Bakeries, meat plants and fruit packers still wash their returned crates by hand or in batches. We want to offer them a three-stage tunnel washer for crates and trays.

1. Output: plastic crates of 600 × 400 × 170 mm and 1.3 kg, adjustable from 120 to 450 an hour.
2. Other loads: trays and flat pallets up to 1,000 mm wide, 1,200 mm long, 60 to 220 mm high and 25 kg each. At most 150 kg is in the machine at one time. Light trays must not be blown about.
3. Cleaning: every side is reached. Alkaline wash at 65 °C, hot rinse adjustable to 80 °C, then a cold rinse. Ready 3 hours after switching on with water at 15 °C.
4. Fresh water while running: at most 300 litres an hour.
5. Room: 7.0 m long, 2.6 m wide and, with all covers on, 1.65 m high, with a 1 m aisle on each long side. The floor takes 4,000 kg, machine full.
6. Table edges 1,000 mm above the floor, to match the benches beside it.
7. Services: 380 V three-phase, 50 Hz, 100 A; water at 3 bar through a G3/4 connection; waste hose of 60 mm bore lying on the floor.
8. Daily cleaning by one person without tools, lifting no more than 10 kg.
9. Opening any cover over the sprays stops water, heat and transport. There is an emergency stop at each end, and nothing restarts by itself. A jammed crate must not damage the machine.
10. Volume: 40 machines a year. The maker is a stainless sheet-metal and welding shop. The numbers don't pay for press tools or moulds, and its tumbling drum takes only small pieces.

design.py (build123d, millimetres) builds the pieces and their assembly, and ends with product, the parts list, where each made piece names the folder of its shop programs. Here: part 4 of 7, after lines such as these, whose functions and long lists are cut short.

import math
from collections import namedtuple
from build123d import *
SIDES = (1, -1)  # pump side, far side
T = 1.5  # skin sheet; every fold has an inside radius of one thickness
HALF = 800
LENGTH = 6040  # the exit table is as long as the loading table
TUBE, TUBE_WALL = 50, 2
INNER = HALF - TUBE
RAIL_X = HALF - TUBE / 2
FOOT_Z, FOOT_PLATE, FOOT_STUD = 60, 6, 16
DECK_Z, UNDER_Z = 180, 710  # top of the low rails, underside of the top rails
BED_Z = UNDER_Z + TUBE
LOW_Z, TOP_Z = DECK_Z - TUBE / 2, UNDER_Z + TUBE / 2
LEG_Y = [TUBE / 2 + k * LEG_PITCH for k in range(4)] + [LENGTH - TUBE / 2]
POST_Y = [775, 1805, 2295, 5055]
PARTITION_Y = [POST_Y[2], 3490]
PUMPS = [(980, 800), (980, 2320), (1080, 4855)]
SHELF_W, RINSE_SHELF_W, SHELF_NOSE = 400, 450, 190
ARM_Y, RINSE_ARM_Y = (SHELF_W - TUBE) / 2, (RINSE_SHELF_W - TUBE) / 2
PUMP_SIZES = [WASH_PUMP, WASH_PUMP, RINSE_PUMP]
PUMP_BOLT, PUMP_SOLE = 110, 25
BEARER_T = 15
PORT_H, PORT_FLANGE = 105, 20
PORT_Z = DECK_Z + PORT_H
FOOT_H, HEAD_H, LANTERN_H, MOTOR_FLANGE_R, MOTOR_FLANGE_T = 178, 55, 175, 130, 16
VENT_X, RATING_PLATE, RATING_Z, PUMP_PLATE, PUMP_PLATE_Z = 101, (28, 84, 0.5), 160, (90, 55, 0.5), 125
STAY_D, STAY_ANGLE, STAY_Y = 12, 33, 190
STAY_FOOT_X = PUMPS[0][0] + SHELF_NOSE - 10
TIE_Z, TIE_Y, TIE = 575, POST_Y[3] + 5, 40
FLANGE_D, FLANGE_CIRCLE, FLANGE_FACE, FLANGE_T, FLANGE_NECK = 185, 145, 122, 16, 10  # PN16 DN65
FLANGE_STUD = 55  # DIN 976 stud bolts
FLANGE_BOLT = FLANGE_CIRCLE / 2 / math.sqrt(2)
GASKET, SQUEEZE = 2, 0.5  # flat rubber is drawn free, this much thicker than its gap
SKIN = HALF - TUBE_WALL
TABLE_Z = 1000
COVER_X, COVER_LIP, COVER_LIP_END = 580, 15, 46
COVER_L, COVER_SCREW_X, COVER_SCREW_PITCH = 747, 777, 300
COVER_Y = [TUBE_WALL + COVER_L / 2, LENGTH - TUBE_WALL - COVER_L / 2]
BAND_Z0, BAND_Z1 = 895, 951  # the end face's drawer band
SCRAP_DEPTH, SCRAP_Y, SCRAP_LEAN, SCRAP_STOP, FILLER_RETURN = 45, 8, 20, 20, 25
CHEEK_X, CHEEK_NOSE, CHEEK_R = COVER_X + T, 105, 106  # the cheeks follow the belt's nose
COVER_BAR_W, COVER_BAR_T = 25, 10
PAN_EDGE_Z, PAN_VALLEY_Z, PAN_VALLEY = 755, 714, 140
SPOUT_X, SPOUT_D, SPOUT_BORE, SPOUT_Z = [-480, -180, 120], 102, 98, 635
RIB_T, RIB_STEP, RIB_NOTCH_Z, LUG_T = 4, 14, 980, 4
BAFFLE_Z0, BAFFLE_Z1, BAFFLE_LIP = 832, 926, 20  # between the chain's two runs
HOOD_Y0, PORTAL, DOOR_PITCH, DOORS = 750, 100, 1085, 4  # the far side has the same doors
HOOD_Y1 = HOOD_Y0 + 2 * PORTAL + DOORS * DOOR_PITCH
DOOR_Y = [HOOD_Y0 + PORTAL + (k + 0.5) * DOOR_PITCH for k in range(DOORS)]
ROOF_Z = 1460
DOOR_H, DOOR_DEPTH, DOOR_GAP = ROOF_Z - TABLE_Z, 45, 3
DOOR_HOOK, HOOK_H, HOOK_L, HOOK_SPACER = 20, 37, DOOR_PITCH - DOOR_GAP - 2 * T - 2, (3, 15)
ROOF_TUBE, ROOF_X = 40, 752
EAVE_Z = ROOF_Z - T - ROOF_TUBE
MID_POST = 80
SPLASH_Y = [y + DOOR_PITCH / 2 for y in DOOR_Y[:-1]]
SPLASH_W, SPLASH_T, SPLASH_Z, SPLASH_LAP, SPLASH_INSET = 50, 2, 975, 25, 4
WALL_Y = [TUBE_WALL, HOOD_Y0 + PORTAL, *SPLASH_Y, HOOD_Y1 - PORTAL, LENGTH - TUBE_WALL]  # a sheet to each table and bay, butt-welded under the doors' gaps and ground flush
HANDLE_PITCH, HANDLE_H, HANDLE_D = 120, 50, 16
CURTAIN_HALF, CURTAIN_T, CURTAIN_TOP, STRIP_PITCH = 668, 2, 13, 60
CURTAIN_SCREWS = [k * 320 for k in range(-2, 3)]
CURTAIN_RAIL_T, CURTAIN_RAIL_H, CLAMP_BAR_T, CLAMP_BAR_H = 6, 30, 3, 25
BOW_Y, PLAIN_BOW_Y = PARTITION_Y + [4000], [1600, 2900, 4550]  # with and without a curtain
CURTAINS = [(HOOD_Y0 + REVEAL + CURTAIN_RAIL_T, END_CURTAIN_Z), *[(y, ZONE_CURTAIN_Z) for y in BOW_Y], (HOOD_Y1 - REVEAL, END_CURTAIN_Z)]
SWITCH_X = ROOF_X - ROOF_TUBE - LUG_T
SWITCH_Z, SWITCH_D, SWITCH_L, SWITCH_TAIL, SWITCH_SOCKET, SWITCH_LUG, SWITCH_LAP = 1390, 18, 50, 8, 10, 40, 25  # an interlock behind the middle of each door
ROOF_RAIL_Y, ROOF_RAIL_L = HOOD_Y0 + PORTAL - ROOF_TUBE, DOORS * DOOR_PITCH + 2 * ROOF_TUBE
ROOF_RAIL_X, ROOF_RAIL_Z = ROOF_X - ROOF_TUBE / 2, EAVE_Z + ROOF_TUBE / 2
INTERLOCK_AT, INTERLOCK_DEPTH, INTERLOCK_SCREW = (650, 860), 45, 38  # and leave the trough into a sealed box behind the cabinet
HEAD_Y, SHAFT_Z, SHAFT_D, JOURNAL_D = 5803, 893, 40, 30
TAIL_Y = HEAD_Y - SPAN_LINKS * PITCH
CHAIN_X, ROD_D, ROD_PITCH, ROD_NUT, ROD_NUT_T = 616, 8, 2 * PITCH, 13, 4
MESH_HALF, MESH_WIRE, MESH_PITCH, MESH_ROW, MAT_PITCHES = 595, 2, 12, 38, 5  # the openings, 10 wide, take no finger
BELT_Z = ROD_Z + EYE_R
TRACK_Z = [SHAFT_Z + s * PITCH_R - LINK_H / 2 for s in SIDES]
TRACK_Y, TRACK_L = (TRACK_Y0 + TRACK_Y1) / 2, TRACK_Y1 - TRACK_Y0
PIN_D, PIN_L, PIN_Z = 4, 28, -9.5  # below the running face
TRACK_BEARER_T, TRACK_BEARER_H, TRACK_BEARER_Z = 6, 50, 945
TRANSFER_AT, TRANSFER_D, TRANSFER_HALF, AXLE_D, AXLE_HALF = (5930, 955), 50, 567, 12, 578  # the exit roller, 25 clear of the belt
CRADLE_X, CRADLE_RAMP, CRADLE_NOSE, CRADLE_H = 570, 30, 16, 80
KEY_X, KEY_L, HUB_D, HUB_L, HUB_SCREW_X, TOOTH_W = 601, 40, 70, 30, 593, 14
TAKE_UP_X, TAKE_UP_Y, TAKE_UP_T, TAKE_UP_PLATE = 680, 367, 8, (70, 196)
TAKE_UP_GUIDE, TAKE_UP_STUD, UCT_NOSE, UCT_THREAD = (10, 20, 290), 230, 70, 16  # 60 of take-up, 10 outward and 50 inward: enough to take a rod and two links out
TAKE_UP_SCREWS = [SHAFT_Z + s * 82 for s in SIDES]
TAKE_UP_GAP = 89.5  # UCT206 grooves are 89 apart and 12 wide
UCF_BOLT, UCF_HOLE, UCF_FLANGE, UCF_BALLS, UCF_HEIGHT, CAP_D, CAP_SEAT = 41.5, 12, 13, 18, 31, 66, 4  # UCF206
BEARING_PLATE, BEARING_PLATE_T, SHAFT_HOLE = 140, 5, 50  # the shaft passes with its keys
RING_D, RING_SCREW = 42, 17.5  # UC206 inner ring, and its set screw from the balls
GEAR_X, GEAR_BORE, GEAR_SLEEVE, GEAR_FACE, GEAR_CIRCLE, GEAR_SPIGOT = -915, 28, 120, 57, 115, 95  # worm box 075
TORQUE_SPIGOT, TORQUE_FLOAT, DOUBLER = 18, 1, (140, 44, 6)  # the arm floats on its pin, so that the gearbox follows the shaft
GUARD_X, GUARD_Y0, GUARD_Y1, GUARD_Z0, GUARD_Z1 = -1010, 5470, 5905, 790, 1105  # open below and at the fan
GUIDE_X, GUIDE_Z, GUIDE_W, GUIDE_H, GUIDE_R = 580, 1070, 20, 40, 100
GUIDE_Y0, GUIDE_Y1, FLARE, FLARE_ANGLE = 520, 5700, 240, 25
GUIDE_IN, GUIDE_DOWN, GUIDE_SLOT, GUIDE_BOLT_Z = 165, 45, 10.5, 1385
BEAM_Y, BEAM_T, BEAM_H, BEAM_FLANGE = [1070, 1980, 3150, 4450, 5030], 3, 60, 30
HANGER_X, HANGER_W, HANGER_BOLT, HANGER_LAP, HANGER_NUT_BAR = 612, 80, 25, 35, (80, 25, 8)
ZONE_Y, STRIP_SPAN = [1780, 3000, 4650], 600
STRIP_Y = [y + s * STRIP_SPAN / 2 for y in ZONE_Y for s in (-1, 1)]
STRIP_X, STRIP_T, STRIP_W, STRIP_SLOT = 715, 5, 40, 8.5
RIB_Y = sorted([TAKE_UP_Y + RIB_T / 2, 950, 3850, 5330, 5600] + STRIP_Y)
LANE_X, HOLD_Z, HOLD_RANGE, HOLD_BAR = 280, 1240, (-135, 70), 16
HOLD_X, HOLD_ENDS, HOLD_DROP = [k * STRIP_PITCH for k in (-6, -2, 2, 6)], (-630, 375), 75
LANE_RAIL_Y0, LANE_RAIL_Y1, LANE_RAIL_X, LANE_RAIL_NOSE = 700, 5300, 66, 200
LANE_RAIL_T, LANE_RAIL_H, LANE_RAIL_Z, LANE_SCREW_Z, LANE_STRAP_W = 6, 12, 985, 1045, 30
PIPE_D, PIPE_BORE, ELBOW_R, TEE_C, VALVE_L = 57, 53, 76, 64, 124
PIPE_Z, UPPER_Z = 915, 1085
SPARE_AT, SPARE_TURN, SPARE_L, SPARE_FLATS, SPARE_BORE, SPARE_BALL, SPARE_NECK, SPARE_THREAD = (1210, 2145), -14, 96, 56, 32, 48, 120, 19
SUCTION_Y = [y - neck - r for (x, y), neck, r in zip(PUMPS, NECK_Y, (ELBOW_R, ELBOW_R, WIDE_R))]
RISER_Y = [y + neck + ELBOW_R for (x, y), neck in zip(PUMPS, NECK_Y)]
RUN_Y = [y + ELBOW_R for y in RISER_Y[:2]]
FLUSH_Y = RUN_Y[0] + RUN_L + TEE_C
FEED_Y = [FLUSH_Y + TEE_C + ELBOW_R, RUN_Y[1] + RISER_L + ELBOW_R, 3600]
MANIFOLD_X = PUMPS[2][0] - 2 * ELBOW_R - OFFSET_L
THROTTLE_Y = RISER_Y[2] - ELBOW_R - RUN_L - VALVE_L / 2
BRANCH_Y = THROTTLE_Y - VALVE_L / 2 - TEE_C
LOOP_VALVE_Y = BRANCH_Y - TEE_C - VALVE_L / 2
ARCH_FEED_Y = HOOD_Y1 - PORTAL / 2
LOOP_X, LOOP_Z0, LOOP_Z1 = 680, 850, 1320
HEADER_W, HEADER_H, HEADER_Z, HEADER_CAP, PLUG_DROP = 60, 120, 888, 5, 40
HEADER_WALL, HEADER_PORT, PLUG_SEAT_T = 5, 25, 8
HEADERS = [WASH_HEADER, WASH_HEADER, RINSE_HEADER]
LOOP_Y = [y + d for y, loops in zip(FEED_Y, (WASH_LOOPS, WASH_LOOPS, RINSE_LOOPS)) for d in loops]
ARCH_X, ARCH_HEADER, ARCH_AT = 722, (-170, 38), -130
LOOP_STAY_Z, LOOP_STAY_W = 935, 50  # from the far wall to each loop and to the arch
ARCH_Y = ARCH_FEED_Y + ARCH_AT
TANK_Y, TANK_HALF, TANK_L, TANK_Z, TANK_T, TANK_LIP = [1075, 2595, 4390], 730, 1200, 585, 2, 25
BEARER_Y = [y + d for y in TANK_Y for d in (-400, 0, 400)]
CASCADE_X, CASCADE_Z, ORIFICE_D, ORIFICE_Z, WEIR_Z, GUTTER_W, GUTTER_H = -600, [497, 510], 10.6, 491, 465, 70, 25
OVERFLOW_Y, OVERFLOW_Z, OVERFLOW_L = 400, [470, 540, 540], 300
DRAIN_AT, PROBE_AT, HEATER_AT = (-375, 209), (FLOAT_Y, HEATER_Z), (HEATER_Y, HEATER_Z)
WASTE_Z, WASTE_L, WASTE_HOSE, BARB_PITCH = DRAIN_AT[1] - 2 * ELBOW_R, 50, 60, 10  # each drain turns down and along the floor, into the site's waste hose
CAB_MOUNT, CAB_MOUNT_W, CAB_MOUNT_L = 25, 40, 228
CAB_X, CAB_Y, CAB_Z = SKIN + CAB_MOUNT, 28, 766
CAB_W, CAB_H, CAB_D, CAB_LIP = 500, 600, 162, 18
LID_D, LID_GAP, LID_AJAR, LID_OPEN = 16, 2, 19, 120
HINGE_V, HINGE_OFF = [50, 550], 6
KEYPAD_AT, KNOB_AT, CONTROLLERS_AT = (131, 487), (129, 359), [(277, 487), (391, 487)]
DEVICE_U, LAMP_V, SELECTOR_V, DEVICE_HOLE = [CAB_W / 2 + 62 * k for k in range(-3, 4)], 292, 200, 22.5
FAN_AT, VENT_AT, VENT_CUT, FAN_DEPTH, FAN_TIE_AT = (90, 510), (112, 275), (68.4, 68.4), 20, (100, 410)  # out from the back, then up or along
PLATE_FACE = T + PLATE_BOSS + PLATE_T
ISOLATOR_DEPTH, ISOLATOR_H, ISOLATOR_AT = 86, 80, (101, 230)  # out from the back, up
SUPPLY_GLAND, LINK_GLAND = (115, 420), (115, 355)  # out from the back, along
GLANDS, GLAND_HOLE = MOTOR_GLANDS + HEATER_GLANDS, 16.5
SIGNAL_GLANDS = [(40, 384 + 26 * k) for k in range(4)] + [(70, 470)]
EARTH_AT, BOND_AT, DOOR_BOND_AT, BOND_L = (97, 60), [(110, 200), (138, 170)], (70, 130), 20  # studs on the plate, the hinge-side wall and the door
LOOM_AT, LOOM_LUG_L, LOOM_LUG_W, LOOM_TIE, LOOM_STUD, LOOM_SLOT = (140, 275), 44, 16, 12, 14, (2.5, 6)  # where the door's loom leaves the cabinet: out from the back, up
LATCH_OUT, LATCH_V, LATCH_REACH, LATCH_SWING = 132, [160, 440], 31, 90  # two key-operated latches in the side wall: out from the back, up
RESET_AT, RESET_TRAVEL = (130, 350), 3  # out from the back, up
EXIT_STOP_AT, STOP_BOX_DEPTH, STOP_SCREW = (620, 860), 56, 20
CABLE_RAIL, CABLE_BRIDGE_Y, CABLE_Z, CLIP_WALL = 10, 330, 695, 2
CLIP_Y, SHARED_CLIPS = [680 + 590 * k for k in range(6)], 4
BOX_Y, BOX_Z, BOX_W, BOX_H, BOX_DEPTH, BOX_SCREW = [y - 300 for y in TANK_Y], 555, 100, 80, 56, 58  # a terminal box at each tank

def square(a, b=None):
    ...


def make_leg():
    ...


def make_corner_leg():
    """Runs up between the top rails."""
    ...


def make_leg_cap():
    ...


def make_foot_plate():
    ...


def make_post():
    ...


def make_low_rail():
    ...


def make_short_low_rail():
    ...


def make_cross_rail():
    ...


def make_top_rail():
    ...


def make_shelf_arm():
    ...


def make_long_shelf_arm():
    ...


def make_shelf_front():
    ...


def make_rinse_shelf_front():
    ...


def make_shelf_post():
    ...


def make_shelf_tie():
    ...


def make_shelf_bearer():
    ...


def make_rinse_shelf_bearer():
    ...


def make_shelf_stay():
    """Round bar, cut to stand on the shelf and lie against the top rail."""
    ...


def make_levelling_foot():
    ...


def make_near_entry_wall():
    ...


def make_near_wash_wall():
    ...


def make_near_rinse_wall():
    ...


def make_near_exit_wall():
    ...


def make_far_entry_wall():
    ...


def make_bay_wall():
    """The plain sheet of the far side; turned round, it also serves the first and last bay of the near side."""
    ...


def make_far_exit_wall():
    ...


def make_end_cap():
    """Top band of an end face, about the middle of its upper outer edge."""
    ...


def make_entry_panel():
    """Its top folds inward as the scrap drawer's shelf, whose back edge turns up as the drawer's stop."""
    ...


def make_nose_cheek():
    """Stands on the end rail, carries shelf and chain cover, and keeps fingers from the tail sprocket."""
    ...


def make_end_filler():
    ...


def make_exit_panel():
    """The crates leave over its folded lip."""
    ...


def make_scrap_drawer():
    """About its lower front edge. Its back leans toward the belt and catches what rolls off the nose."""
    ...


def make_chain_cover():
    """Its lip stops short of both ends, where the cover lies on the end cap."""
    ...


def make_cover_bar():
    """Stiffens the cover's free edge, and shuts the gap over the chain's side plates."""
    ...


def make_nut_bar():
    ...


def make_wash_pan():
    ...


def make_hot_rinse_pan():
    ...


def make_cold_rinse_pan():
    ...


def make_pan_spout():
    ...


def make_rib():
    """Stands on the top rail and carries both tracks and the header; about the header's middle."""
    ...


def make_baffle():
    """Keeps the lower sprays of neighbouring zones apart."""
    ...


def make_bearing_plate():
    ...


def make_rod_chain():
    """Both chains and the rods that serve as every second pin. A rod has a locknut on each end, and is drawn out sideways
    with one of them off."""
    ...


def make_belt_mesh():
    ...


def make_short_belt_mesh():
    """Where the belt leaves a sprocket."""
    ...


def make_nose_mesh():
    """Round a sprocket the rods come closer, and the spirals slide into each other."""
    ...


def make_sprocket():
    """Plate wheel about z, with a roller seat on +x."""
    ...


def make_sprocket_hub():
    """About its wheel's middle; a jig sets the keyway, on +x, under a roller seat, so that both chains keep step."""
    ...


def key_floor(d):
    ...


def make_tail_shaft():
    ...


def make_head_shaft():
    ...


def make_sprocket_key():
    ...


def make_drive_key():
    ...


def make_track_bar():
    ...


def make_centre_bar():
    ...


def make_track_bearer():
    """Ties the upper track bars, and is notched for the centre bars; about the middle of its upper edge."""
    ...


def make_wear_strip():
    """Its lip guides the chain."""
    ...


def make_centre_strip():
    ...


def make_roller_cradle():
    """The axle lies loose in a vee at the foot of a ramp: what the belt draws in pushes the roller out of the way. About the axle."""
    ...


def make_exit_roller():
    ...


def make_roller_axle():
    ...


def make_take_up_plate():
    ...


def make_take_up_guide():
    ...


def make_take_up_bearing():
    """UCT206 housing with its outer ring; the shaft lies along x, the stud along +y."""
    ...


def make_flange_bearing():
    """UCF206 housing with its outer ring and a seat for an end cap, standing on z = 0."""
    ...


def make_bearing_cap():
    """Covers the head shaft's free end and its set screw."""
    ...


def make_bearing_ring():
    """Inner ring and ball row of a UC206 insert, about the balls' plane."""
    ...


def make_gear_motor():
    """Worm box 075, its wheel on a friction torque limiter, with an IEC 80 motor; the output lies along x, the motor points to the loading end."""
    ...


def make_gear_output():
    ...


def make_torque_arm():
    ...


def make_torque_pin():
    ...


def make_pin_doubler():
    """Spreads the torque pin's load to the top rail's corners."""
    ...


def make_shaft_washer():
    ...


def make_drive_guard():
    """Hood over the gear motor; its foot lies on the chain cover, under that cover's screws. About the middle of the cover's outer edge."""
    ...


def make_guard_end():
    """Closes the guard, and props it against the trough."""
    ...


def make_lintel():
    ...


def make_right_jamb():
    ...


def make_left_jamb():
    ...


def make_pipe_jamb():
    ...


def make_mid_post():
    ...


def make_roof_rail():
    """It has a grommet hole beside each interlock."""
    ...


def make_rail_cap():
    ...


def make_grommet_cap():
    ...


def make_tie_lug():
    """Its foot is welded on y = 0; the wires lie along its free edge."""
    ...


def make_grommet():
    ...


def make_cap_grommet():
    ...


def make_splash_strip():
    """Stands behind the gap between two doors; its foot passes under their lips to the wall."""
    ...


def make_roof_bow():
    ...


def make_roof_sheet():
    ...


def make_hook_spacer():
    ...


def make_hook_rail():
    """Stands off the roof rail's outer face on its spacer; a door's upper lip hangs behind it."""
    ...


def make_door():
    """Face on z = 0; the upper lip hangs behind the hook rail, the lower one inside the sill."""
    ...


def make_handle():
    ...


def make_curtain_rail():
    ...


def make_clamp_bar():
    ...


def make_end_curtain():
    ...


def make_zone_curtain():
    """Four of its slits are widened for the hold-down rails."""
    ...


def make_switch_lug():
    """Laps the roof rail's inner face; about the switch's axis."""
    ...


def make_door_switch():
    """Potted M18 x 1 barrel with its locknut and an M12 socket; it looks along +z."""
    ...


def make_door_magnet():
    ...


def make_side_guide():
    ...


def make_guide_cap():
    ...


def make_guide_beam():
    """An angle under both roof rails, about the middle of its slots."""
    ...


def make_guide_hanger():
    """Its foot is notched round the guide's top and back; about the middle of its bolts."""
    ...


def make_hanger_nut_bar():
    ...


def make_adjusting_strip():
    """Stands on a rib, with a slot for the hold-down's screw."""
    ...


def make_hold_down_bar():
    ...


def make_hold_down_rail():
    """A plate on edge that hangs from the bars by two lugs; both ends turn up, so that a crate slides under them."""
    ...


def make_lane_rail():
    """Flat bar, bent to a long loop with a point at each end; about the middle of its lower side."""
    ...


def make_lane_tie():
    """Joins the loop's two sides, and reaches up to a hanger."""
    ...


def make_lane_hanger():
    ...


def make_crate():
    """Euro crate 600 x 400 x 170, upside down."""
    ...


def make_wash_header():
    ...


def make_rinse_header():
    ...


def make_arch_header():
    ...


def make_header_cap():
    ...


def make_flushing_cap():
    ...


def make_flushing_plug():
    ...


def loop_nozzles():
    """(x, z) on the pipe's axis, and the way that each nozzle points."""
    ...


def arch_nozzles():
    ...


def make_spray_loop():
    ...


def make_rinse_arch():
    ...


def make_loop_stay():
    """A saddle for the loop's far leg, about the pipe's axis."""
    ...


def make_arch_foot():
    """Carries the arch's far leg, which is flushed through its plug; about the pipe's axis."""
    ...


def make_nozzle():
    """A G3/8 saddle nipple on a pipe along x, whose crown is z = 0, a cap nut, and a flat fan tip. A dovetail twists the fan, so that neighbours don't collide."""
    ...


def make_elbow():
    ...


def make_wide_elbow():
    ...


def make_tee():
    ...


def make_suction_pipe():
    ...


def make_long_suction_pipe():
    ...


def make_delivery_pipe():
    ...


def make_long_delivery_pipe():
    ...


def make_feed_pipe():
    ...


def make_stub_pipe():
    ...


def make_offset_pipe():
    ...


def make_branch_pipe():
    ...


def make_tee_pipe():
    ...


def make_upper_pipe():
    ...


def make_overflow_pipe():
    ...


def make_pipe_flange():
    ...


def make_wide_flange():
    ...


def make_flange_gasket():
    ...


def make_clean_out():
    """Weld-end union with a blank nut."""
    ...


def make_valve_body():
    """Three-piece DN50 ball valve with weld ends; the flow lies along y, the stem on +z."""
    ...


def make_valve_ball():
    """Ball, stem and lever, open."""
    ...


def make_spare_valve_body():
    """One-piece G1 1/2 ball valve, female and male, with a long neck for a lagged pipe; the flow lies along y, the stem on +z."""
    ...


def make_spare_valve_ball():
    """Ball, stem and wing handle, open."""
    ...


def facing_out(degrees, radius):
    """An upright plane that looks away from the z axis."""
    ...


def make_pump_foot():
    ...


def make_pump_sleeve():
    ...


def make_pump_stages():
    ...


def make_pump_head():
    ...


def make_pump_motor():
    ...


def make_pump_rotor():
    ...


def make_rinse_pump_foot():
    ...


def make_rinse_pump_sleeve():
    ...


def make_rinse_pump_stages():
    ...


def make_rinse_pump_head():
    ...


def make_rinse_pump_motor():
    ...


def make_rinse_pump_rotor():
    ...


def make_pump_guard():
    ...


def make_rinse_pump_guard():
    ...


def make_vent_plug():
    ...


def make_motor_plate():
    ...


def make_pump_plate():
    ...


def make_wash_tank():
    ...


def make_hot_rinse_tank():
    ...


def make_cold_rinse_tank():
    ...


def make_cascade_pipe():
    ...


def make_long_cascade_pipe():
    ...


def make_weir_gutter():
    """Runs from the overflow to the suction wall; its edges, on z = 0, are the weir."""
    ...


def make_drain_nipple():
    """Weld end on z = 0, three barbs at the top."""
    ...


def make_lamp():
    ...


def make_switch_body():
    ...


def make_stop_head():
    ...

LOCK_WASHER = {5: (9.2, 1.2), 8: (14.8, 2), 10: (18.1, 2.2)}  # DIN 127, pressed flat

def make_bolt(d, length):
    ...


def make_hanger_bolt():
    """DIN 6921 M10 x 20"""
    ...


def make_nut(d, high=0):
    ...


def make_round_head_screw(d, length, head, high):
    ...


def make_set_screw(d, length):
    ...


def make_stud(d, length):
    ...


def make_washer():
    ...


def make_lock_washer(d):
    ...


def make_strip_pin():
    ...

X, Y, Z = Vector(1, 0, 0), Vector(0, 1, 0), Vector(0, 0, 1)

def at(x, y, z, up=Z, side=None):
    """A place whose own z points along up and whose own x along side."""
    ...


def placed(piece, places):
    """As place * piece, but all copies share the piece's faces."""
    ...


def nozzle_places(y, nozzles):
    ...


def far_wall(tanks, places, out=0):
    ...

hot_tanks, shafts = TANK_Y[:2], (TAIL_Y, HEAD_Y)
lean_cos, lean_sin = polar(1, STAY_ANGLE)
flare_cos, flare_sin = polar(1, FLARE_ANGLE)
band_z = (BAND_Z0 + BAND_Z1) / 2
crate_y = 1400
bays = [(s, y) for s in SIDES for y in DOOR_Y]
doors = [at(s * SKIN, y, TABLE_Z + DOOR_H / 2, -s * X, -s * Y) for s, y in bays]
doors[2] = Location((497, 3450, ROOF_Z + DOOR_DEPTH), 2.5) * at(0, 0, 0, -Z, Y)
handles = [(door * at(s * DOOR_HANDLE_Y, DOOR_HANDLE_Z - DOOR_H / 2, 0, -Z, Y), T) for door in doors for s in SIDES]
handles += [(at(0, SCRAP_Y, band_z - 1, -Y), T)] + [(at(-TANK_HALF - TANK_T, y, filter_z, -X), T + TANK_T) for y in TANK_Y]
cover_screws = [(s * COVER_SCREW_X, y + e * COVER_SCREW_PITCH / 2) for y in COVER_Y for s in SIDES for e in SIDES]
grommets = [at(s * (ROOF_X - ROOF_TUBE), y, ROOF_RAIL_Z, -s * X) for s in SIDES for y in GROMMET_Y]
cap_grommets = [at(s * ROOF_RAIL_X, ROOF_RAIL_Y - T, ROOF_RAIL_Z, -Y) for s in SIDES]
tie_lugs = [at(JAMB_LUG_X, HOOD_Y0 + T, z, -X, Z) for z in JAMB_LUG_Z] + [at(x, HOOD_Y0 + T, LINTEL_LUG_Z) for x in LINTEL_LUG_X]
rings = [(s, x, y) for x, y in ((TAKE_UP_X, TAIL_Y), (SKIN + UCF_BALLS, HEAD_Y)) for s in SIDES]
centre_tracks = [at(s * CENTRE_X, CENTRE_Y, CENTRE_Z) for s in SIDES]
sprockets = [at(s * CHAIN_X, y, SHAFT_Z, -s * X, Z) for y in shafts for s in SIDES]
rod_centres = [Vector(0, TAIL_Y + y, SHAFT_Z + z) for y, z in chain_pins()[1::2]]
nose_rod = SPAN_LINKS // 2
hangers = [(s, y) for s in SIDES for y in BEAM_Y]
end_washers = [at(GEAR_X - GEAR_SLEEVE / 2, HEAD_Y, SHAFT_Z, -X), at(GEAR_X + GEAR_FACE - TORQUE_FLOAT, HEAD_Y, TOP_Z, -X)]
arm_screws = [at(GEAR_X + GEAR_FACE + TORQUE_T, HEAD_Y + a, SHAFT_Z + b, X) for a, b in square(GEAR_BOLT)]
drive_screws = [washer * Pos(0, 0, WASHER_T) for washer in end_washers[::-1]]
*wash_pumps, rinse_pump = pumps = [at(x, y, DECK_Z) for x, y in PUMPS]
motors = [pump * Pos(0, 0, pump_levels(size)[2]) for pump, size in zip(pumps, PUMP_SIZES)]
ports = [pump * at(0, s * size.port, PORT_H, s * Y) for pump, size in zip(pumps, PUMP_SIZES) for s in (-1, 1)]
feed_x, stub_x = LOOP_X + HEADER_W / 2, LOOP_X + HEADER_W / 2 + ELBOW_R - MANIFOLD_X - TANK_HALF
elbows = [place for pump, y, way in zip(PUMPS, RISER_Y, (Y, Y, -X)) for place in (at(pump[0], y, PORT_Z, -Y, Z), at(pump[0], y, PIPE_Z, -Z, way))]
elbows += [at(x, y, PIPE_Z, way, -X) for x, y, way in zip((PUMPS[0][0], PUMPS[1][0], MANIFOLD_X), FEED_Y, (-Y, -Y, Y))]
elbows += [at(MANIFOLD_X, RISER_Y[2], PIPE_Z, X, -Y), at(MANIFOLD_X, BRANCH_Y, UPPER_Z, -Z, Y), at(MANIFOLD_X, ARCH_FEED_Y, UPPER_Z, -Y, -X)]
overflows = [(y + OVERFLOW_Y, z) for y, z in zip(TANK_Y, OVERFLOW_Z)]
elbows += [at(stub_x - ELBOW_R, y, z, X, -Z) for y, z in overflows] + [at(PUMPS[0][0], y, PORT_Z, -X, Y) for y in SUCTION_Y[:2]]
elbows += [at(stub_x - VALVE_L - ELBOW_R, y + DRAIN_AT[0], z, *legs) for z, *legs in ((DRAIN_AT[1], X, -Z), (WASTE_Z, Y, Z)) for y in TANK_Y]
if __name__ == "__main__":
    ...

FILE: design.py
    # (place, turn of the lever): throttle, loop valve and three shut drains
    valves = [(at(MANIFOLD_X, THROTTLE_Y, PIPE_Z), 0), (at(MANIFOLD_X, LOOP_VALVE_Y, PIPE_Z, Z, -X), 0)]
    valves += [(at(stub_x - VALVE_L / 2, y + DRAIN_AT[0], DRAIN_AT[1], Z, Y), 90) for y in TANK_Y]
    spare_valve = Location((*SPARE_AT, SPARE_FLATS / 2), SPARE_TURN)

    hinge = Vector(CAB_X + CAB_D + LID_GAP / 2, CAB_Y - HINGE_OFF, CAB_Z)
    ajar = Pos(hinge) * Rot(0, 0, -LID_AJAR) * Pos(-hinge)
    mounts = [at(SKIN + CAB_MOUNT / 2, y, CAB_Z) for y in (CAB_Y, CAB_Y + CAB_W)]
    back = at(CAB_X, CAB_Y, CAB_Z, X)
    board = back * Pos(0, 0, PLATE_FACE)
    panel = ajar * back * Pos(0, 0, CAB_D + LID_GAP + LID_D)
    lamps, switches = ([panel * Pos(u, v) for u in DEVICE_U] for v in (LAMP_V, SELECTOR_V))
    knob = panel * Pos(*KNOB_AT)
    isolator = back * at(CAB_W, ISOLATOR_AT[1], ISOLATOR_AT[0], X, Z)
    fan, fan_tie = (back * at(u, v, out, way, side) for u, (out, v), way, side in ((CAB_W, FAN_AT, X, Z), (CAB_W - T, FAN_TIE_AT, -X, Y)))
    supply_gland, link_gland = (back * at(u, 0, out, -Y) for out, u in (SUPPLY_GLAND, LINK_GLAND))
    glands, signal_glands = ([back * at(u, 0, out, -Y) for out, u in places] for places in (GLANDS, SIGNAL_GLANDS))
    interlock_box = at(SKIN, *INTERLOCK_AT, X)
    earth = board * Pos(*EARTH_AT)
    bonds = [back * at(T, v, out, X) for out, v in BOND_AT] + [panel * at(*DOOR_BOND_AT, -T, -Z)]
    loom_lug = back * Pos(T, LOOM_AT[1], LOOM_AT[0] - 8.5)
    *latches, reset = (back * at(CAB_W, v, out, X) for out, v in [(LATCH_OUT, v) for v in LATCH_V] + [RESET_AT])
    boxes = [at(-HALF - LUG_T, y, BOX_Z, -X, -Y) for y in BOX_Y]
    cable_x = INNER - CABLE_RAIL / 2
    near_clips = [at(cable_x, y, CABLE_Z, Y, -X) for y in CLIP_Y]
    exit_stop = at(EXIT_STOP_AT[0], LENGTH - TUBE_WALL + STOP_BOX_DEPTH, EXIT_STOP_AT[1], Y, -X)
    behind = at(0, 0, -T, -Z)

    def mats_from(*rods):
        """The places of the mesh that begins at these rods of the upper run, and of the lower."""
        starts = [first + k for first in (0, len(rod_centres) // 2) for k in rods]
        return [at(*rod_centres[k], X.cross(rod_centres[(k + 1) % len(rod_centres)] - rod_centres[k])) for k in starts]

    def on_plate(v, *places):
        return [board * Pos(u, v) for u in places]

    bolt_m8x12, bolt_m8x20, nut_m10, nut_m16, locknut_m16 = make_bolt(8, 12), make_bolt(8, 20), make_nut(10), make_nut(16), make_nut(16, 8)
    screw_m5 = make_round_head_screw(5, 8, 9.5, 2.75)
    screw_m6, lamp, switch_body, stop_head = make_round_head_screw(6, 10, 10.5, 3.3), make_lamp(), make_switch_body(), make_stop_head()

    assembly = Compound(children=[
        *placed(make_leg(), [at(s * RAIL_X, y, FOOT_Z + FOOT_PLATE) for y in LEG_Y[1:-1] for s in SIDES]),  # Leg
        *placed(make_corner_leg(), [at(s * RAIL_X, y, FOOT_Z + FOOT_PLATE) for y in LEG_Y[::4] for s in SIDES]),  # Corner leg
        *placed(make_leg_cap(), [at(s * RAIL_X, y, BED_Z - TUBE_WALL) for y in LEG_Y[::4] for s in SIDES]),  # Leg cap
        *placed(make_foot_plate(), [at(s * RAIL_X, y, FOOT_Z) for y in LEG_Y for s in SIDES]),  # Foot plate
        *placed(make_levelling_foot(), [at(s * RAIL_X, y, 0) for y in LEG_Y for s in SIDES]),  # Levelling foot
        *placed(locknut_m16, [at(s * RAIL_X, y, FOOT_Z, -Z) for y in LEG_Y for s in SIDES]),  # Foot locknut
        *placed(make_post(), [at(s * RAIL_X, y, DECK_Z) for y in POST_Y for s in SIDES] + [at(-RAIL_X, BOX_Y[2], DECK_Z)]),  # Post
        *placed(make_low_rail(), [at(s * RAIL_X, y + TUBE / 2, LOW_Z, Y) for y in LEG_Y[:3] for s in SIDES]),  # Low rail
        *placed(make_short_low_rail(), [at(s * RAIL_X, LEG_Y[3] + TUBE / 2, LOW_Z, Y) for s in SIDES]),  # Short low rail
        *placed(make_cross_rail(), [at(-INNER, y, LOW_Z, X) for y in LEG_Y[::4] + BEARER_Y] + [at(-INNER, y, TOP_Z, X) for y in PARTITION_Y + LEG_Y[::4]]),  # Cross rail
        *placed(make_top_rail(), [at(s * RAIL_X, TUBE, TOP_Z, Y) for s in SIDES]),  # Top rail
        *placed(make_shelf_arm(), [at(HALF, y + s * ARM_Y, LOW_Z, X, s * Y) for x, y in PUMPS[:2] for s in SIDES]),  # Shelf arm
        *placed(make_long_shelf_arm(), [at(HALF, PUMPS[2][1] + s * RINSE_ARM_Y, LOW_Z, X, s * Y) for s in SIDES]),  # Long shelf arm
        *placed(make_shelf_front(), [at(x + SHELF_NOSE - TUBE / 2, y - SHELF_W / 2, LOW_Z, Y) for x, y in PUMPS[:2]]),  # Shelf front
        rinse_pump * at(SHELF_NOSE - TUBE / 2, -RINSE_SHELF_W / 2, -TUBE / 2, Y) * make_rinse_shelf_front(),  # Rinse shelf front-1
        *placed(make_shelf_bearer(), [at(x + s * PUMP_BOLT, y, DECK_Z - BEARER_T) for x, y in PUMPS[:2] for s in SIDES]),  # Shelf bearer
        *placed(make_rinse_shelf_bearer(), [rinse_pump * Pos(s * PUMP_BOLT, 0, -BEARER_T) for s in SIDES]),  # Rinse shelf bearer

        at(PUMPS[2][0] + SHELF_NOSE - TIE / 2, TIE_Y, DECK_Z) * make_shelf_post(),  # Shelf post-1
        at(HALF, TIE_Y, TIE_Z - TIE / 2, X, Z) * make_shelf_tie(),  # Shelf tie-1
        *placed(make_shelf_stay(), [at(STAY_FOOT_X, y + STAY_Y, DECK_Z, Z * lean_cos - X * lean_sin, X * lean_cos + Z * lean_sin) for x, y in PUMPS[:2]]),  # Shelf stay

        at(SKIN, WALL_Y[0], BED_Z) * make_near_entry_wall(),  # Near entry wall-1
        at(SKIN, WALL_Y[2], BED_Z) * make_near_wash_wall(),  # Near wash wall-1
        at(SKIN, WALL_Y[3], BED_Z) * make_near_rinse_wall(),  # Near rinse wall-1
        at(SKIN, WALL_Y[5], BED_Z) * make_near_exit_wall(),  # Near exit wall-1
        at(-SKIN, WALL_Y[0], BED_Z) * make_far_entry_wall(),  # Far entry wall-1
        *placed(make_bay_wall(), [at(-SKIN, y, BED_Z) for y in WALL_Y[1:5]] + [at(SKIN, y, BED_Z, Z, -X) for y in WALL_Y[2::3]]),  # Bay wall
        at(-SKIN, WALL_Y[5], BED_Z) * make_far_exit_wall(),  # Far exit wall-1
        at(0, TUBE_WALL, TABLE_Z) * make_end_cap(),  # End cap-1
        at(0, TUBE_WALL, BED_Z) * make_entry_panel(),  # Entry panel-1
        *placed(make_end_filler(), [at(s * COVER_X, TUBE_WALL, band_z, s * Z, s * X) for s in SIDES]),  # End filler
        at(0, LENGTH - TUBE_WALL, BED_Z, Z, -X) * make_exit_panel(),  # Exit panel-1
        at(0, SCRAP_Y, BAND_Z0) * make_scrap_drawer(),  # Scrap drawer-1
        *placed(make_nose_cheek(), [at(s * (CHEEK_X + LUG_T / 2), 0, BED_Z) for s in SIDES]),  # Nose cheek
        *placed(make_chain_cover(), [at(s * COVER_X, y, TABLE_Z, Z, s * X) for y in COVER_Y for s in SIDES]),  # Chain cover
        *placed(make_cover_bar(), [at(s * (COVER_X + 2 * T + COVER_BAR_W / 2), y - COVER_L / 2 + COVER_LIP_END, TABLE_Z - COVER_BAR_T / 2, Y) for y in COVER_Y for s in SIDES]),  # Cover bar
        *placed(screw_m6, [at(x, y, TABLE_Z + T) for x, y in cover_screws[:-2]]),  # Cover screw
        *placed(make_nut_bar(), [at(s * COVER_SCREW_X, y, TABLE_Z - T, -Z) for y in COVER_Y for s in SIDES]),  # Nut bar
        at(0, TANK_Y[0], PAN_VALLEY_Z) * make_wash_pan(),  # Wash pan-1
        at(0, TANK_Y[1], PAN_VALLEY_Z) * make_hot_rinse_pan(),  # Hot rinse pan-1
        at(0, TANK_Y[2], PAN_VALLEY_Z) * make_cold_rinse_pan(),  # Cold rinse pan-1
        *placed(make_pan_spout(), [at(x, y, SPOUT_Z) for y in TANK_Y for x in SPOUT_X]),  # Pan spout
        *placed(make_rib(), [at(s * LOOP_X, y, HEADER_Z, Z, s * X) for y in RIB_Y for s in SIDES]),  # Rib
        *placed(make_bearing_plate(), [at(s * (SKIN - T - BEARING_PLATE_T / 2), HEAD_Y, SHAFT_Z) for s in SIDES]),  # Bearing plate
        *placed(make_baffle(), [at(0, y - BAFFLE_LIP / 2, BAFFLE_Z0) for y in PARTITION_Y]),  # Baffle

        *placed(make_track_bar(), [at(s * CHAIN_X, TRACK_Y, z) for z in TRACK_Z for s in SIDES]),  # Track bar
        *placed(make_wear_strip(), [at(s * CHAIN_X, TRACK_Y, z, Z, s * X) for z in TRACK_Z for s in SIDES]),  # Wear strip
        *placed(make_track_bearer(), [at(0, y, TRACK_BEARER_Z) for y in RIB_Y]),  # Track bearer
        *placed(make_centre_bar(), centre_tracks),  # Centre bar
        *placed(make_centre_strip(), centre_tracks),  # Centre strip
        *placed(make_strip_pin(), [at(s * CHAIN_X - PIN_L / 2, TRACK_Y, z + PIN_Z, X) for z in TRACK_Z for s in SIDES] + [track * at(-PIN_L / 2, 0, PIN_Z, X) for track in centre_tracks]),  # Strip pin
        *placed(make_roller_cradle(), [at(s * (CRADLE_X + LUG_T / 2), *TRANSFER_AT) for s in SIDES]),  # Roller cradle
        at(0, *TRANSFER_AT, X) * make_roller_axle(),  # Roller axle-1
        at(0, *TRANSFER_AT, X) * make_exit_roller(),  # Exit roller-1
        at(0, TAIL_Y, SHAFT_Z) * make_rod_chain(),  # Rod chain-1
        *placed(make_belt_mesh(), mats_from(*range(0, nose_rod, MAT_PITCHES))),  # Belt mesh
        *placed(make_nose_mesh(), mats_from(nose_rod, nose_rod + 1)),  # Nose mesh
        *placed(make_short_belt_mesh(), mats_from(nose_rod + 2)),  # Short belt mesh
        at(0, TAIL_Y, SHAFT_Z) * make_tail_shaft(),  # Tail shaft-1
        at(0, HEAD_Y, SHAFT_Z) * make_head_shaft(),  # Head shaft-1
        *placed(make_sprocket(), sprockets),  # Sprocket
        *placed(make_sprocket_hub(), sprockets),  # Sprocket hub
        *placed(make_sprocket_key(), [at(s * KEY_X, y, SHAFT_Z + key_floor(SHAFT_D)) for y in shafts for s in SIDES]),  # Sprocket key
        *placed(make_set_screw(8, 12), [at(s * HUB_SCREW_X, y, SHAFT_Z + HUB_D / 2) for y in shafts for s in SIDES]),  # Hub set screw
        *placed(make_take_up_bearing(), [at(s * TAKE_UP_X, TAIL_Y, SHAFT_Z) for s in SIDES]),  # Take-up bearing
        *placed(make_bearing_ring(), [at(s * x, y, SHAFT_Z, s * X, Z) for s, x, y in rings[:2]]),  # Take-up inner ring
        *placed(make_flange_bearing(), [at(s * SKIN, HEAD_Y, SHAFT_Z, s * X, Z) for s in SIDES]),  # Flange bearing
        *placed(make_bearing_ring(), [at(s * x, y, SHAFT_Z, s * X, Z) for s, x, y in rings[2:]]),  # Flange inner ring
        *placed(make_set_screw(6, 6), [at(s * (x + RING_SCREW), y, SHAFT_Z + RING_D / 2) for s, x, y in rings]),  # Ring set screw
        *placed(make_take_up_plate(), [at(s * TAKE_UP_X, TAKE_UP_Y, SHAFT_Z, -Y) for s in SIDES]),  # Take-up plate
        *placed(make_take_up_guide(), [at(s * TAKE_UP_X, TAKE_UP_Y - TAKE_UP_T, SHAFT_Z + e * (TAKE_UP_GAP + TAKE_UP_GUIDE[1]) / 2, -Y) for s in SIDES for e in SIDES]),  # Take-up guide
        *placed(make_stud(16, TAKE_UP_STUD), [at(s * TAKE_UP_X, TAIL_Y + UCT_NOSE - UCT_THREAD + TAKE_UP_STUD, SHAFT_Z, Y) for s in SIDES]),  # Take-up stud
        *placed(locknut_m16, [at(s * TAKE_UP_X, TAIL_Y + UCT_NOSE, SHAFT_Z, Y) for s in SIDES]),  # Take-up locknut
        *placed(nut_m16, [at(s * TAKE_UP_X, y, SHAFT_Z, way) for y, way in ((TAKE_UP_Y - TAKE_UP_T, -Y), (TAKE_UP_Y, Y)) for s in SIDES]),  # Take-up nut
        *placed(bolt_m8x12, [at(s * TAKE_UP_X, TAKE_UP_Y + RIB_T, z, Y) for s in SIDES for z in TAKE_UP_SCREWS]),  # Take-up screw
        *placed(make_bolt(10, 30), [at(s * (SKIN + UCF_FLANGE), HEAD_Y + a, SHAFT_Z + b, s * X) for s in SIDES for a, b in square(UCF_BOLT)]),  # Bearing bolt
        *placed(nut_m10, [at(s * (SKIN - T - BEARING_PLATE_T), HEAD_Y + a, SHAFT_Z + b, -s * X) for s in SIDES for a, b in square(UCF_BOLT)]),  # Bearing nut
        at(GEAR_X, HEAD_Y, SHAFT_Z) * make_gear_motor(),  # Gear motor-1
        at(GEAR_X, HEAD_Y, SHAFT_Z) * make_gear_output(),  # Gear output-1
        at(GEAR_X, HEAD_Y, SHAFT_Z + key_floor(GEAR_BORE)) * make_drive_key(),  # Drive key-1
        at(GEAR_X + GEAR_FACE, HEAD_Y, SHAFT_Z) * make_torque_arm(),  # Torque arm-1
        at(-HALF, HEAD_Y, TOP_Z, -X) * make_pin_doubler(),  # Pin doubler-1
        at(-HALF - DOUBLER[2], HEAD_Y, TOP_Z, -X) * make_torque_pin(),  # Torque pin-1
        *placed(make_shaft_washer(), end_washers),  # Shaft washer
        *placed(make_lock_washer(8), arm_screws),  # Arm lock washer
        *placed(bolt_m8x20, [place * Pos(0, 0, LOCK_WASHER[8][1]) for place in arm_screws]),  # Torque arm screw
        *placed(make_lock_washer(10), drive_screws),  # Drive lock washer
        *placed(make_bolt(10, 25), [place * Pos(0, 0, LOCK_WASHER[10][1]) for place in drive_screws]),  # Drive screw
        at(SKIN + UCF_HEIGHT - CAP_SEAT, HEAD_Y, SHAFT_Z, X) * make_bearing_cap(),  # Bearing cap-1
        at(-SKIN, COVER_Y[1], TABLE_Z + T) * make_drive_guard(),  # Drive guard-1
        at((GUARD_X - SKIN) / 2, GUARD_Y1, (GUARD_Z0 + GUARD_Z1) / 2, Y) * make_guard_end(),  # Guard end-1
        *placed(make_round_head_screw(6, 12, 10.5, 3.3), [at(x, y, TABLE_Z + 2 * T) for x, y in cover_screws[-2:]]),  # Guard screw

        *placed(make_right_jamb(), [at(SKIN, HOOD_Y0, TABLE_Z), at(-SKIN, HOOD_Y1, TABLE_Z, Z, -X)]),  # Right jamb
        at(-SKIN, HOOD_Y0, ROOF_Z, -Z, -X) * make_left_jamb(),  # Left jamb-1
        at(SKIN, HOOD_Y1, ROOF_Z, -Z) * make_pipe_jamb(),  # Pipe jamb-1
        *placed(make_lintel(), [at(SKIN, HOOD_Y0, ROOF_Z, -X, Z), at(-SKIN, HOOD_Y1, ROOF_Z, X, Z)]),  # Lintel
        *placed(make_mid_post(), [at(s * (ROOF_X - MID_POST / 2), y, BED_Z) for y in PARTITION_Y for s in SIDES]),  # Mid post
        *placed(make_roof_rail(), [at(s * ROOF_RAIL_X, ROOF_RAIL_Y, ROOF_RAIL_Z, Y, s * X) for s in SIDES]),  # Roof rail
        *placed(make_grommet_cap(), [at(s * ROOF_RAIL_X, ROOF_RAIL_Y, ROOF_RAIL_Z, -Y) for s in SIDES]),  # Grommet cap
        *placed(make_rail_cap(), [at(s * ROOF_RAIL_X, ROOF_RAIL_Y + ROOF_RAIL_L, ROOF_RAIL_Z, Y) for s in SIDES]),  # Rail cap
        *placed(make_grommet(), grommets),  # Grommet
        *placed(make_cap_grommet(), cap_grommets),  # Cap grommet
        *placed(make_tie_lug(), tie_lugs),  # Tie lug
        *placed(make_splash_strip(), [at(s * ROOF_X, y, SPLASH_Z, Z, s * X) for s in SIDES for y in SPLASH_Y]),  # Splash strip
        *placed(make_roof_bow(), [at(ROOF_TUBE - ROOF_X, y, ROOF_RAIL_Z, X) for y in BOW_Y + PLAIN_BOW_Y]),  # Roof bow
        *placed(make_roof_sheet(), [at(0, y, ROOF_Z - T) for y in DOOR_Y]),  # Roof sheet
        *placed(make_hook_spacer(), [at(s * (ROOF_X + HOOK_SPACER[0] / 2), y - HOOK_L / 2, EAVE_Z + T + HOOK_SPACER[1] / 2, Y) for s, y in bays]),  # Hook spacer
        *placed(make_hook_rail(), [at(s * ROOF_X, y, EAVE_Z + T, Z, s * X) for s, y in bays]),  # Hook rail
        *placed(make_door(), doors),  # Door
        *placed(make_handle(), [place for place, grip in handles]),  # Handle
        *placed(bolt_m8x12, [place * at(s * HANDLE_PITCH / 2, 0, -grip, -Z) for place, grip in handles for s in SIDES]),  # Handle screw
        *placed(make_door_magnet(), [door * Pos(0, SWITCH_Z - TABLE_Z - DOOR_H / 2, T) for door in doors]),  # Door magnet
        *placed(make_switch_lug(), [at(s * SWITCH_X, y, SWITCH_Z, s * X, s * Y) for s, y in bays]),  # Switch lug
        *placed(make_door_switch(), [at(s * SWITCH_X, y, SWITCH_Z, s * X) for s, y in bays]),  # Door switch
        *placed(make_curtain_rail(), [at(0, y, z, -Y) for y, z in CURTAINS]),  # Curtain rail
        *placed(make_end_curtain(), [at(0, y, z) for y, z in CURTAINS[::4]]),  # End curtain
        *placed(make_zone_curtain(), [at(0, y, z) for y, z in CURTAINS[1:4]]),  # Zone curtain
        *placed(make_clamp_bar(), [at(0, y + CURTAIN_T, z, Y) for y, z in CURTAINS]),  # Clamp bar
        *placed(screw_m6, [at(x, y + CURTAIN_T + CLAMP_BAR_T, z, Y) for y, z in CURTAINS for x in CURTAIN_SCREWS]),  # Curtain screw

        *placed(make_side_guide(), [at(s * GUIDE_X, GUIDE_Y0, GUIDE_Z, s * Z, s * X) for s in SIDES]),  # Side guide
        *placed(make_guide_cap(), [at(s * (GUIDE_X + FLARE * flare_sin), GUIDE_Y0 - FLARE * flare_cos, GUIDE_Z, Vector(s * flare_sin, -flare_cos), Vector(flare_cos, s * flare_sin)) for s in SIDES]),  # Guide cap
        *placed(make_guide_cap(), [at(s * GUIDE_X, GUIDE_Y1, GUIDE_Z, Y) for s in SIDES]),  # Guide cap
        *placed(make_guide_beam(), [at(0, y, GUIDE_BOLT_Z) for y in BEAM_Y]),  # Guide beam
        *placed(make_guide_hanger(), [at(s * HANGER_X, y - LUG_T / 2, GUIDE_BOLT_Z, Z, s * X) for s, y in hangers]),  # Guide hanger
        *placed(make_hanger_nut_bar(), [at(s * HANGER_X, y + BEAM_T, GUIDE_BOLT_Z, Y) for s, y in hangers]),  # Hanger nut bar
        *placed(make_hanger_bolt(), [at(s * HANGER_X + e * HANGER_BOLT, y - LUG_T, GUIDE_BOLT_Z, -Y) for s, y in hangers for e in SIDES]),  # Hanger bolt
        *placed(make_adjusting_strip(), [at(s * (STRIP_X + STRIP_T / 2), y, TABLE_Z) for y in STRIP_Y for s in SIDES]),  # Adjusting strip
        *placed(make_hold_down_bar(), [at(0, y, HOLD_Z) for y in STRIP_Y]),  # Hold-down bar
        *placed(make_hold_down_rail(), [at(x, y, HOLD_Z - HOLD_DROP) for y in ZONE_Y for x in HOLD_X]),  # Hold-down rail
        *placed(make_washer(), [at(s * (STRIP_X + STRIP_T), y, HOLD_Z, s * X) for y in STRIP_Y for s in SIDES]),  # Clamp washer
        *placed(bolt_m8x20, [at(s * (STRIP_X + STRIP_T + 1.6), y, HOLD_Z, s * X) for y in STRIP_Y for s in SIDES]),  # Clamp screw
        at(0, (LANE_RAIL_Y0 + LANE_RAIL_Y1) / 2, LANE_RAIL_Z) * make_lane_rail(),  # Lane rail-1
        *placed(make_lane_tie(), [at(0, y, LANE_RAIL_Z) for y in BEAM_Y]),  # Lane tie
        *placed(make_lane_hanger(), [at(0, y, (GUIDE_BOLT_Z + LANE_SCREW_Z) / 2, -Y) for y in BEAM_Y]),  # Lane hanger
        *placed(bolt_m8x20, [at(0, y - LUG_T, z, -Y) for z in (GUIDE_BOLT_Z, LANE_SCREW_Z) for y in BEAM_Y]),  # Lane screw
        *placed(make_nut(8), [at(0, y + t, z, Y) for t, z in ((BEAM_T, GUIDE_BOLT_Z), (LUG_T, LANE_SCREW_Z)) for y in BEAM_Y]),  # Lane nut
        *placed(make_crate(), [at(s * LANE_X, crate_y, BELT_Z) for s in SIDES]),  # Crate

        *placed(make_wash_header(), [at(LOOP_X, y, HEADER_Z) for y in FEED_Y[:2]]),  # Wash header
        at(LOOP_X, FEED_Y[2], HEADER_Z) * make_rinse_header(),  # Rinse header-1
        at(ARCH_X, ARCH_FEED_Y, UPPER_Z) * make_arch_header(),  # Arch header-1
        *placed(make_header_cap(), [at(LOOP_X, y + ends[0], HEADER_Z, -Y) for y, ends in zip(FEED_Y, HEADERS)]),  # Header cap
        *placed(make_header_cap(), [at(ARCH_X, ARCH_FEED_Y + end, UPPER_Z, way) for end, way in zip(ARCH_HEADER, (-Y, Y))]),  # Header cap
        *placed(make_flushing_cap(), [at(LOOP_X, y + ends[1], HEADER_Z, Y, -X) for y, ends in zip(FEED_Y, HEADERS)]),  # Flushing cap
        *placed(make_flushing_plug(), [at(LOOP_X, y + ends[1] + PLUG_SEAT_T, HEADER_Z - PLUG_DROP, Y) for y, ends in zip(FEED_Y, HEADERS)] + [at(-ARCH_X, ARCH_Y, LOOP_STAY_Z, -Z)]),  # Flushing plug
        *placed(make_spray_loop(), [at(0, y, LOOP_Z1) for y in LOOP_Y]),  # Spray loop
        at(0, ARCH_Y, LOOP_Z1) * make_rinse_arch(),  # Rinse arch-1
        at(-ARCH_X, ARCH_Y, LOOP_STAY_Z) * make_arch_foot(),  # Arch foot-1
        *placed(make_loop_stay(), [at(-LOOP_X, y, LOOP_STAY_Z) for y in LOOP_Y]),  # Loop stay
        *placed(make_nozzle(), [place for y in LOOP_Y for place in nozzle_places(y, loop_nozzles())] + nozzle_places(ARCH_Y, arch_nozzles())),  # Nozzle
        *placed(make_elbow(), elbows),  # Elbow
        at(PUMPS[2][0], SUCTION_Y[2], PORT_Z, -X, Y) * make_wide_elbow(),  # Wide elbow-1
        *placed(make_tee(), [at(PUMPS[0][0], FLUSH_Y, PIPE_Z, -Z), at(MANIFOLD_X, BRANCH_Y, PIPE_Z)]),  # Tee
        at(PUMPS[0][0], FLUSH_Y, PIPE_Z - TEE_C, -Z) * make_clean_out(),  # Clean-out-1
        *placed(make_suction_pipe(), [at(TANK_HALF, y, PORT_Z, X) for y in SUCTION_Y[:2]]),  # Suction pipe
        at(TANK_HALF, SUCTION_Y[2], PORT_Z, X) * make_long_suction_pipe(),  # Long suction pipe-1
        *placed(make_delivery_pipe(), [at(pump[0], y, PORT_Z + ELBOW_R) for pump, y in zip(PUMPS, RISER_Y)] + [at(PUMPS[1][0], RUN_Y[1], PIPE_Z, Y)]),  # Delivery pipe
        *placed(make_long_delivery_pipe(), [at(PUMPS[0][0], RUN_Y[0], PIPE_Z, Y), at(MANIFOLD_X, THROTTLE_Y + VALVE_L / 2, PIPE_Z, Y)]),  # Long delivery pipe
        *placed(make_feed_pipe(), [at(feed_x, y, PIPE_Z, X) for y in FEED_Y[:2]]),  # Feed pipe
        *placed(make_stub_pipe(), [at(feed_x, FEED_Y[2], PIPE_Z, X)] + far_wall(TANK_Y, [DRAIN_AT]) + [at(-TANK_HALF, y, z, -X) for y, z in overflows]),  # Stub pipe
        *placed(make_offset_pipe(), [at(MANIFOLD_X + ELBOW_R, RISER_Y[2], PIPE_Z, X), at(ARCH_X + HEADER_W / 2, ARCH_FEED_Y, UPPER_Z, X)]),  # Offset pipe
        at(MANIFOLD_X, FEED_Y[2] + ELBOW_R, PIPE_Z, Y) * make_branch_pipe(),  # Branch pipe-1
        at(MANIFOLD_X, BRANCH_Y, PIPE_Z + TEE_C) * make_tee_pipe(),  # Tee pipe-1
        at(MANIFOLD_X, BRANCH_Y + ELBOW_R, UPPER_Z, Y) * make_upper_pipe(),  # Upper pipe-1
        *placed(make_overflow_pipe(), [at(stub_x - ELBOW_R, y, z - ELBOW_R, -Z) for y, z in overflows]),  # Overflow pipe
        *placed(make_drain_nipple(), [at(stub_x - VALVE_L - ELBOW_R, y + DRAIN_AT[0] + ELBOW_R, WASTE_Z, Y) for y in TANK_Y]),  # Drain nipple
        *placed(make_valve_body(), [place for place, turn in valves]),  # Valve body
        *placed(make_valve_ball(), [place * Rot(0, 0, turn) for place, turn in valves]),  # Valve ball
        spare_valve * make_spare_valve_body(),  # Spare valve body-1
        spare_valve * make_spare_valve_ball(),  # Spare valve ball-1
        *placed(make_flange_gasket(), ports),  # Flange gasket
        *placed(make_pipe_flange(), [port * Pos(0, 0, GASKET) for port in ports[1::2] + ports[:4:2]]),  # Pipe flange
        ports[4] * Pos(0, 0, GASKET) * make_wide_flange(),  # Wide flange-1
        *placed(make_stud(16, FLANGE_STUD), [port * Pos(a, b, GASKET + FLANGE_T) for port in ports for a, b in square(FLANGE_BOLT)]),  # Flange stud
        *placed(nut_m16, [port * at(a, b, -PORT_FLANGE, -Z) for a, b in square(FLANGE_BOLT) for port in ports]),  # Flange nut

        *placed(make_pump_foot(), wash_pumps),  # Pump foot
        *placed(make_pump_sleeve(), wash_pumps),  # Pump sleeve
        *placed(make_pump_stages(), wash_pumps),  # Pump stages
        *placed(make_pump_head(), wash_pumps),  # Pump head
        *placed(make_pump_motor(), wash_pumps),  # Pump motor
        *placed(make_pump_rotor(), wash_pumps),  # Pump rotor
        *placed(make_pump_guard(), [motor * Pos(0, 0, -LANTERN_H) for motor in motors[:2]]),  # Pump guard
        rinse_pump * make_rinse_pump_foot(),  # Rinse pump foot-1
        rinse_pump * make_rinse_pump_sleeve(),  # Rinse pump sleeve-1

        rinse_pump * make_rinse_pump_stages(),  # Rinse pump stages-1
        rinse_pump * make_rinse_pump_head(),  # Rinse pump head-1
        rinse_pump * make_rinse_pump_motor(),  # Rinse pump motor-1
        rinse_pump * make_rinse_pump_rotor(),  # Rinse pump rotor-1
        motors[2] * Pos(0, 0, -LANTERN_H) * make_rinse_pump_guard(),  # Rinse pump guard-1
        *placed(make_vent_plug(), [motor * Pos(VENT_X, 0, -LANTERN_H) for motor in motors]),  # Vent plug
        *placed(make_motor_plate(), [motor * facing_out(turn, size.cowl - 3.5).location * Pos(0, RATING_Z) for motor, size, turn in zip(motors, PUMP_SIZES, (-45, -135, -45))]),  # Motor plate
        *placed(make_pump_plate(), [pump * facing_out(turn, size.foot).location * Pos(0, PUMP_PLATE_Z) for pump, size, turn in zip(pumps, PUMP_SIZES, (180, 0, 180))]),  # Pump plate
        *placed(make_bolt(12, 40), [pump * Pos(a, b, PUMP_SOLE) for pump, size in zip(pumps, PUMP_SIZES) for a, b in square(PUMP_BOLT, size.bolt)]),  # Pump bolt

        at(0, TANK_Y[0], DECK_Z) * make_wash_tank(),  # Wash tank-1
        at(0, TANK_Y[1], DECK_Z) * make_hot_rinse_tank(),  # Hot rinse tank-1
        at(0, TANK_Y[2], DECK_Z) * make_cold_rinse_tank(),  # Cold rinse tank-1
        at(CASCADE_X, TANK_Y[0] + TANK_L / 2, CASCADE_Z[0], Y) * make_cascade_pipe(),  # Cascade pipe-1
        at(CASCADE_X, TANK_Y[1] + TANK_L / 2, CASCADE_Z[1], Y) * make_long_cascade_pipe(),  # Long cascade pipe-1
        at(0, TANK_Y[0] + OVERFLOW_Y, WEIR_Z) * make_weir_gutter(),  # Weir gutter-1
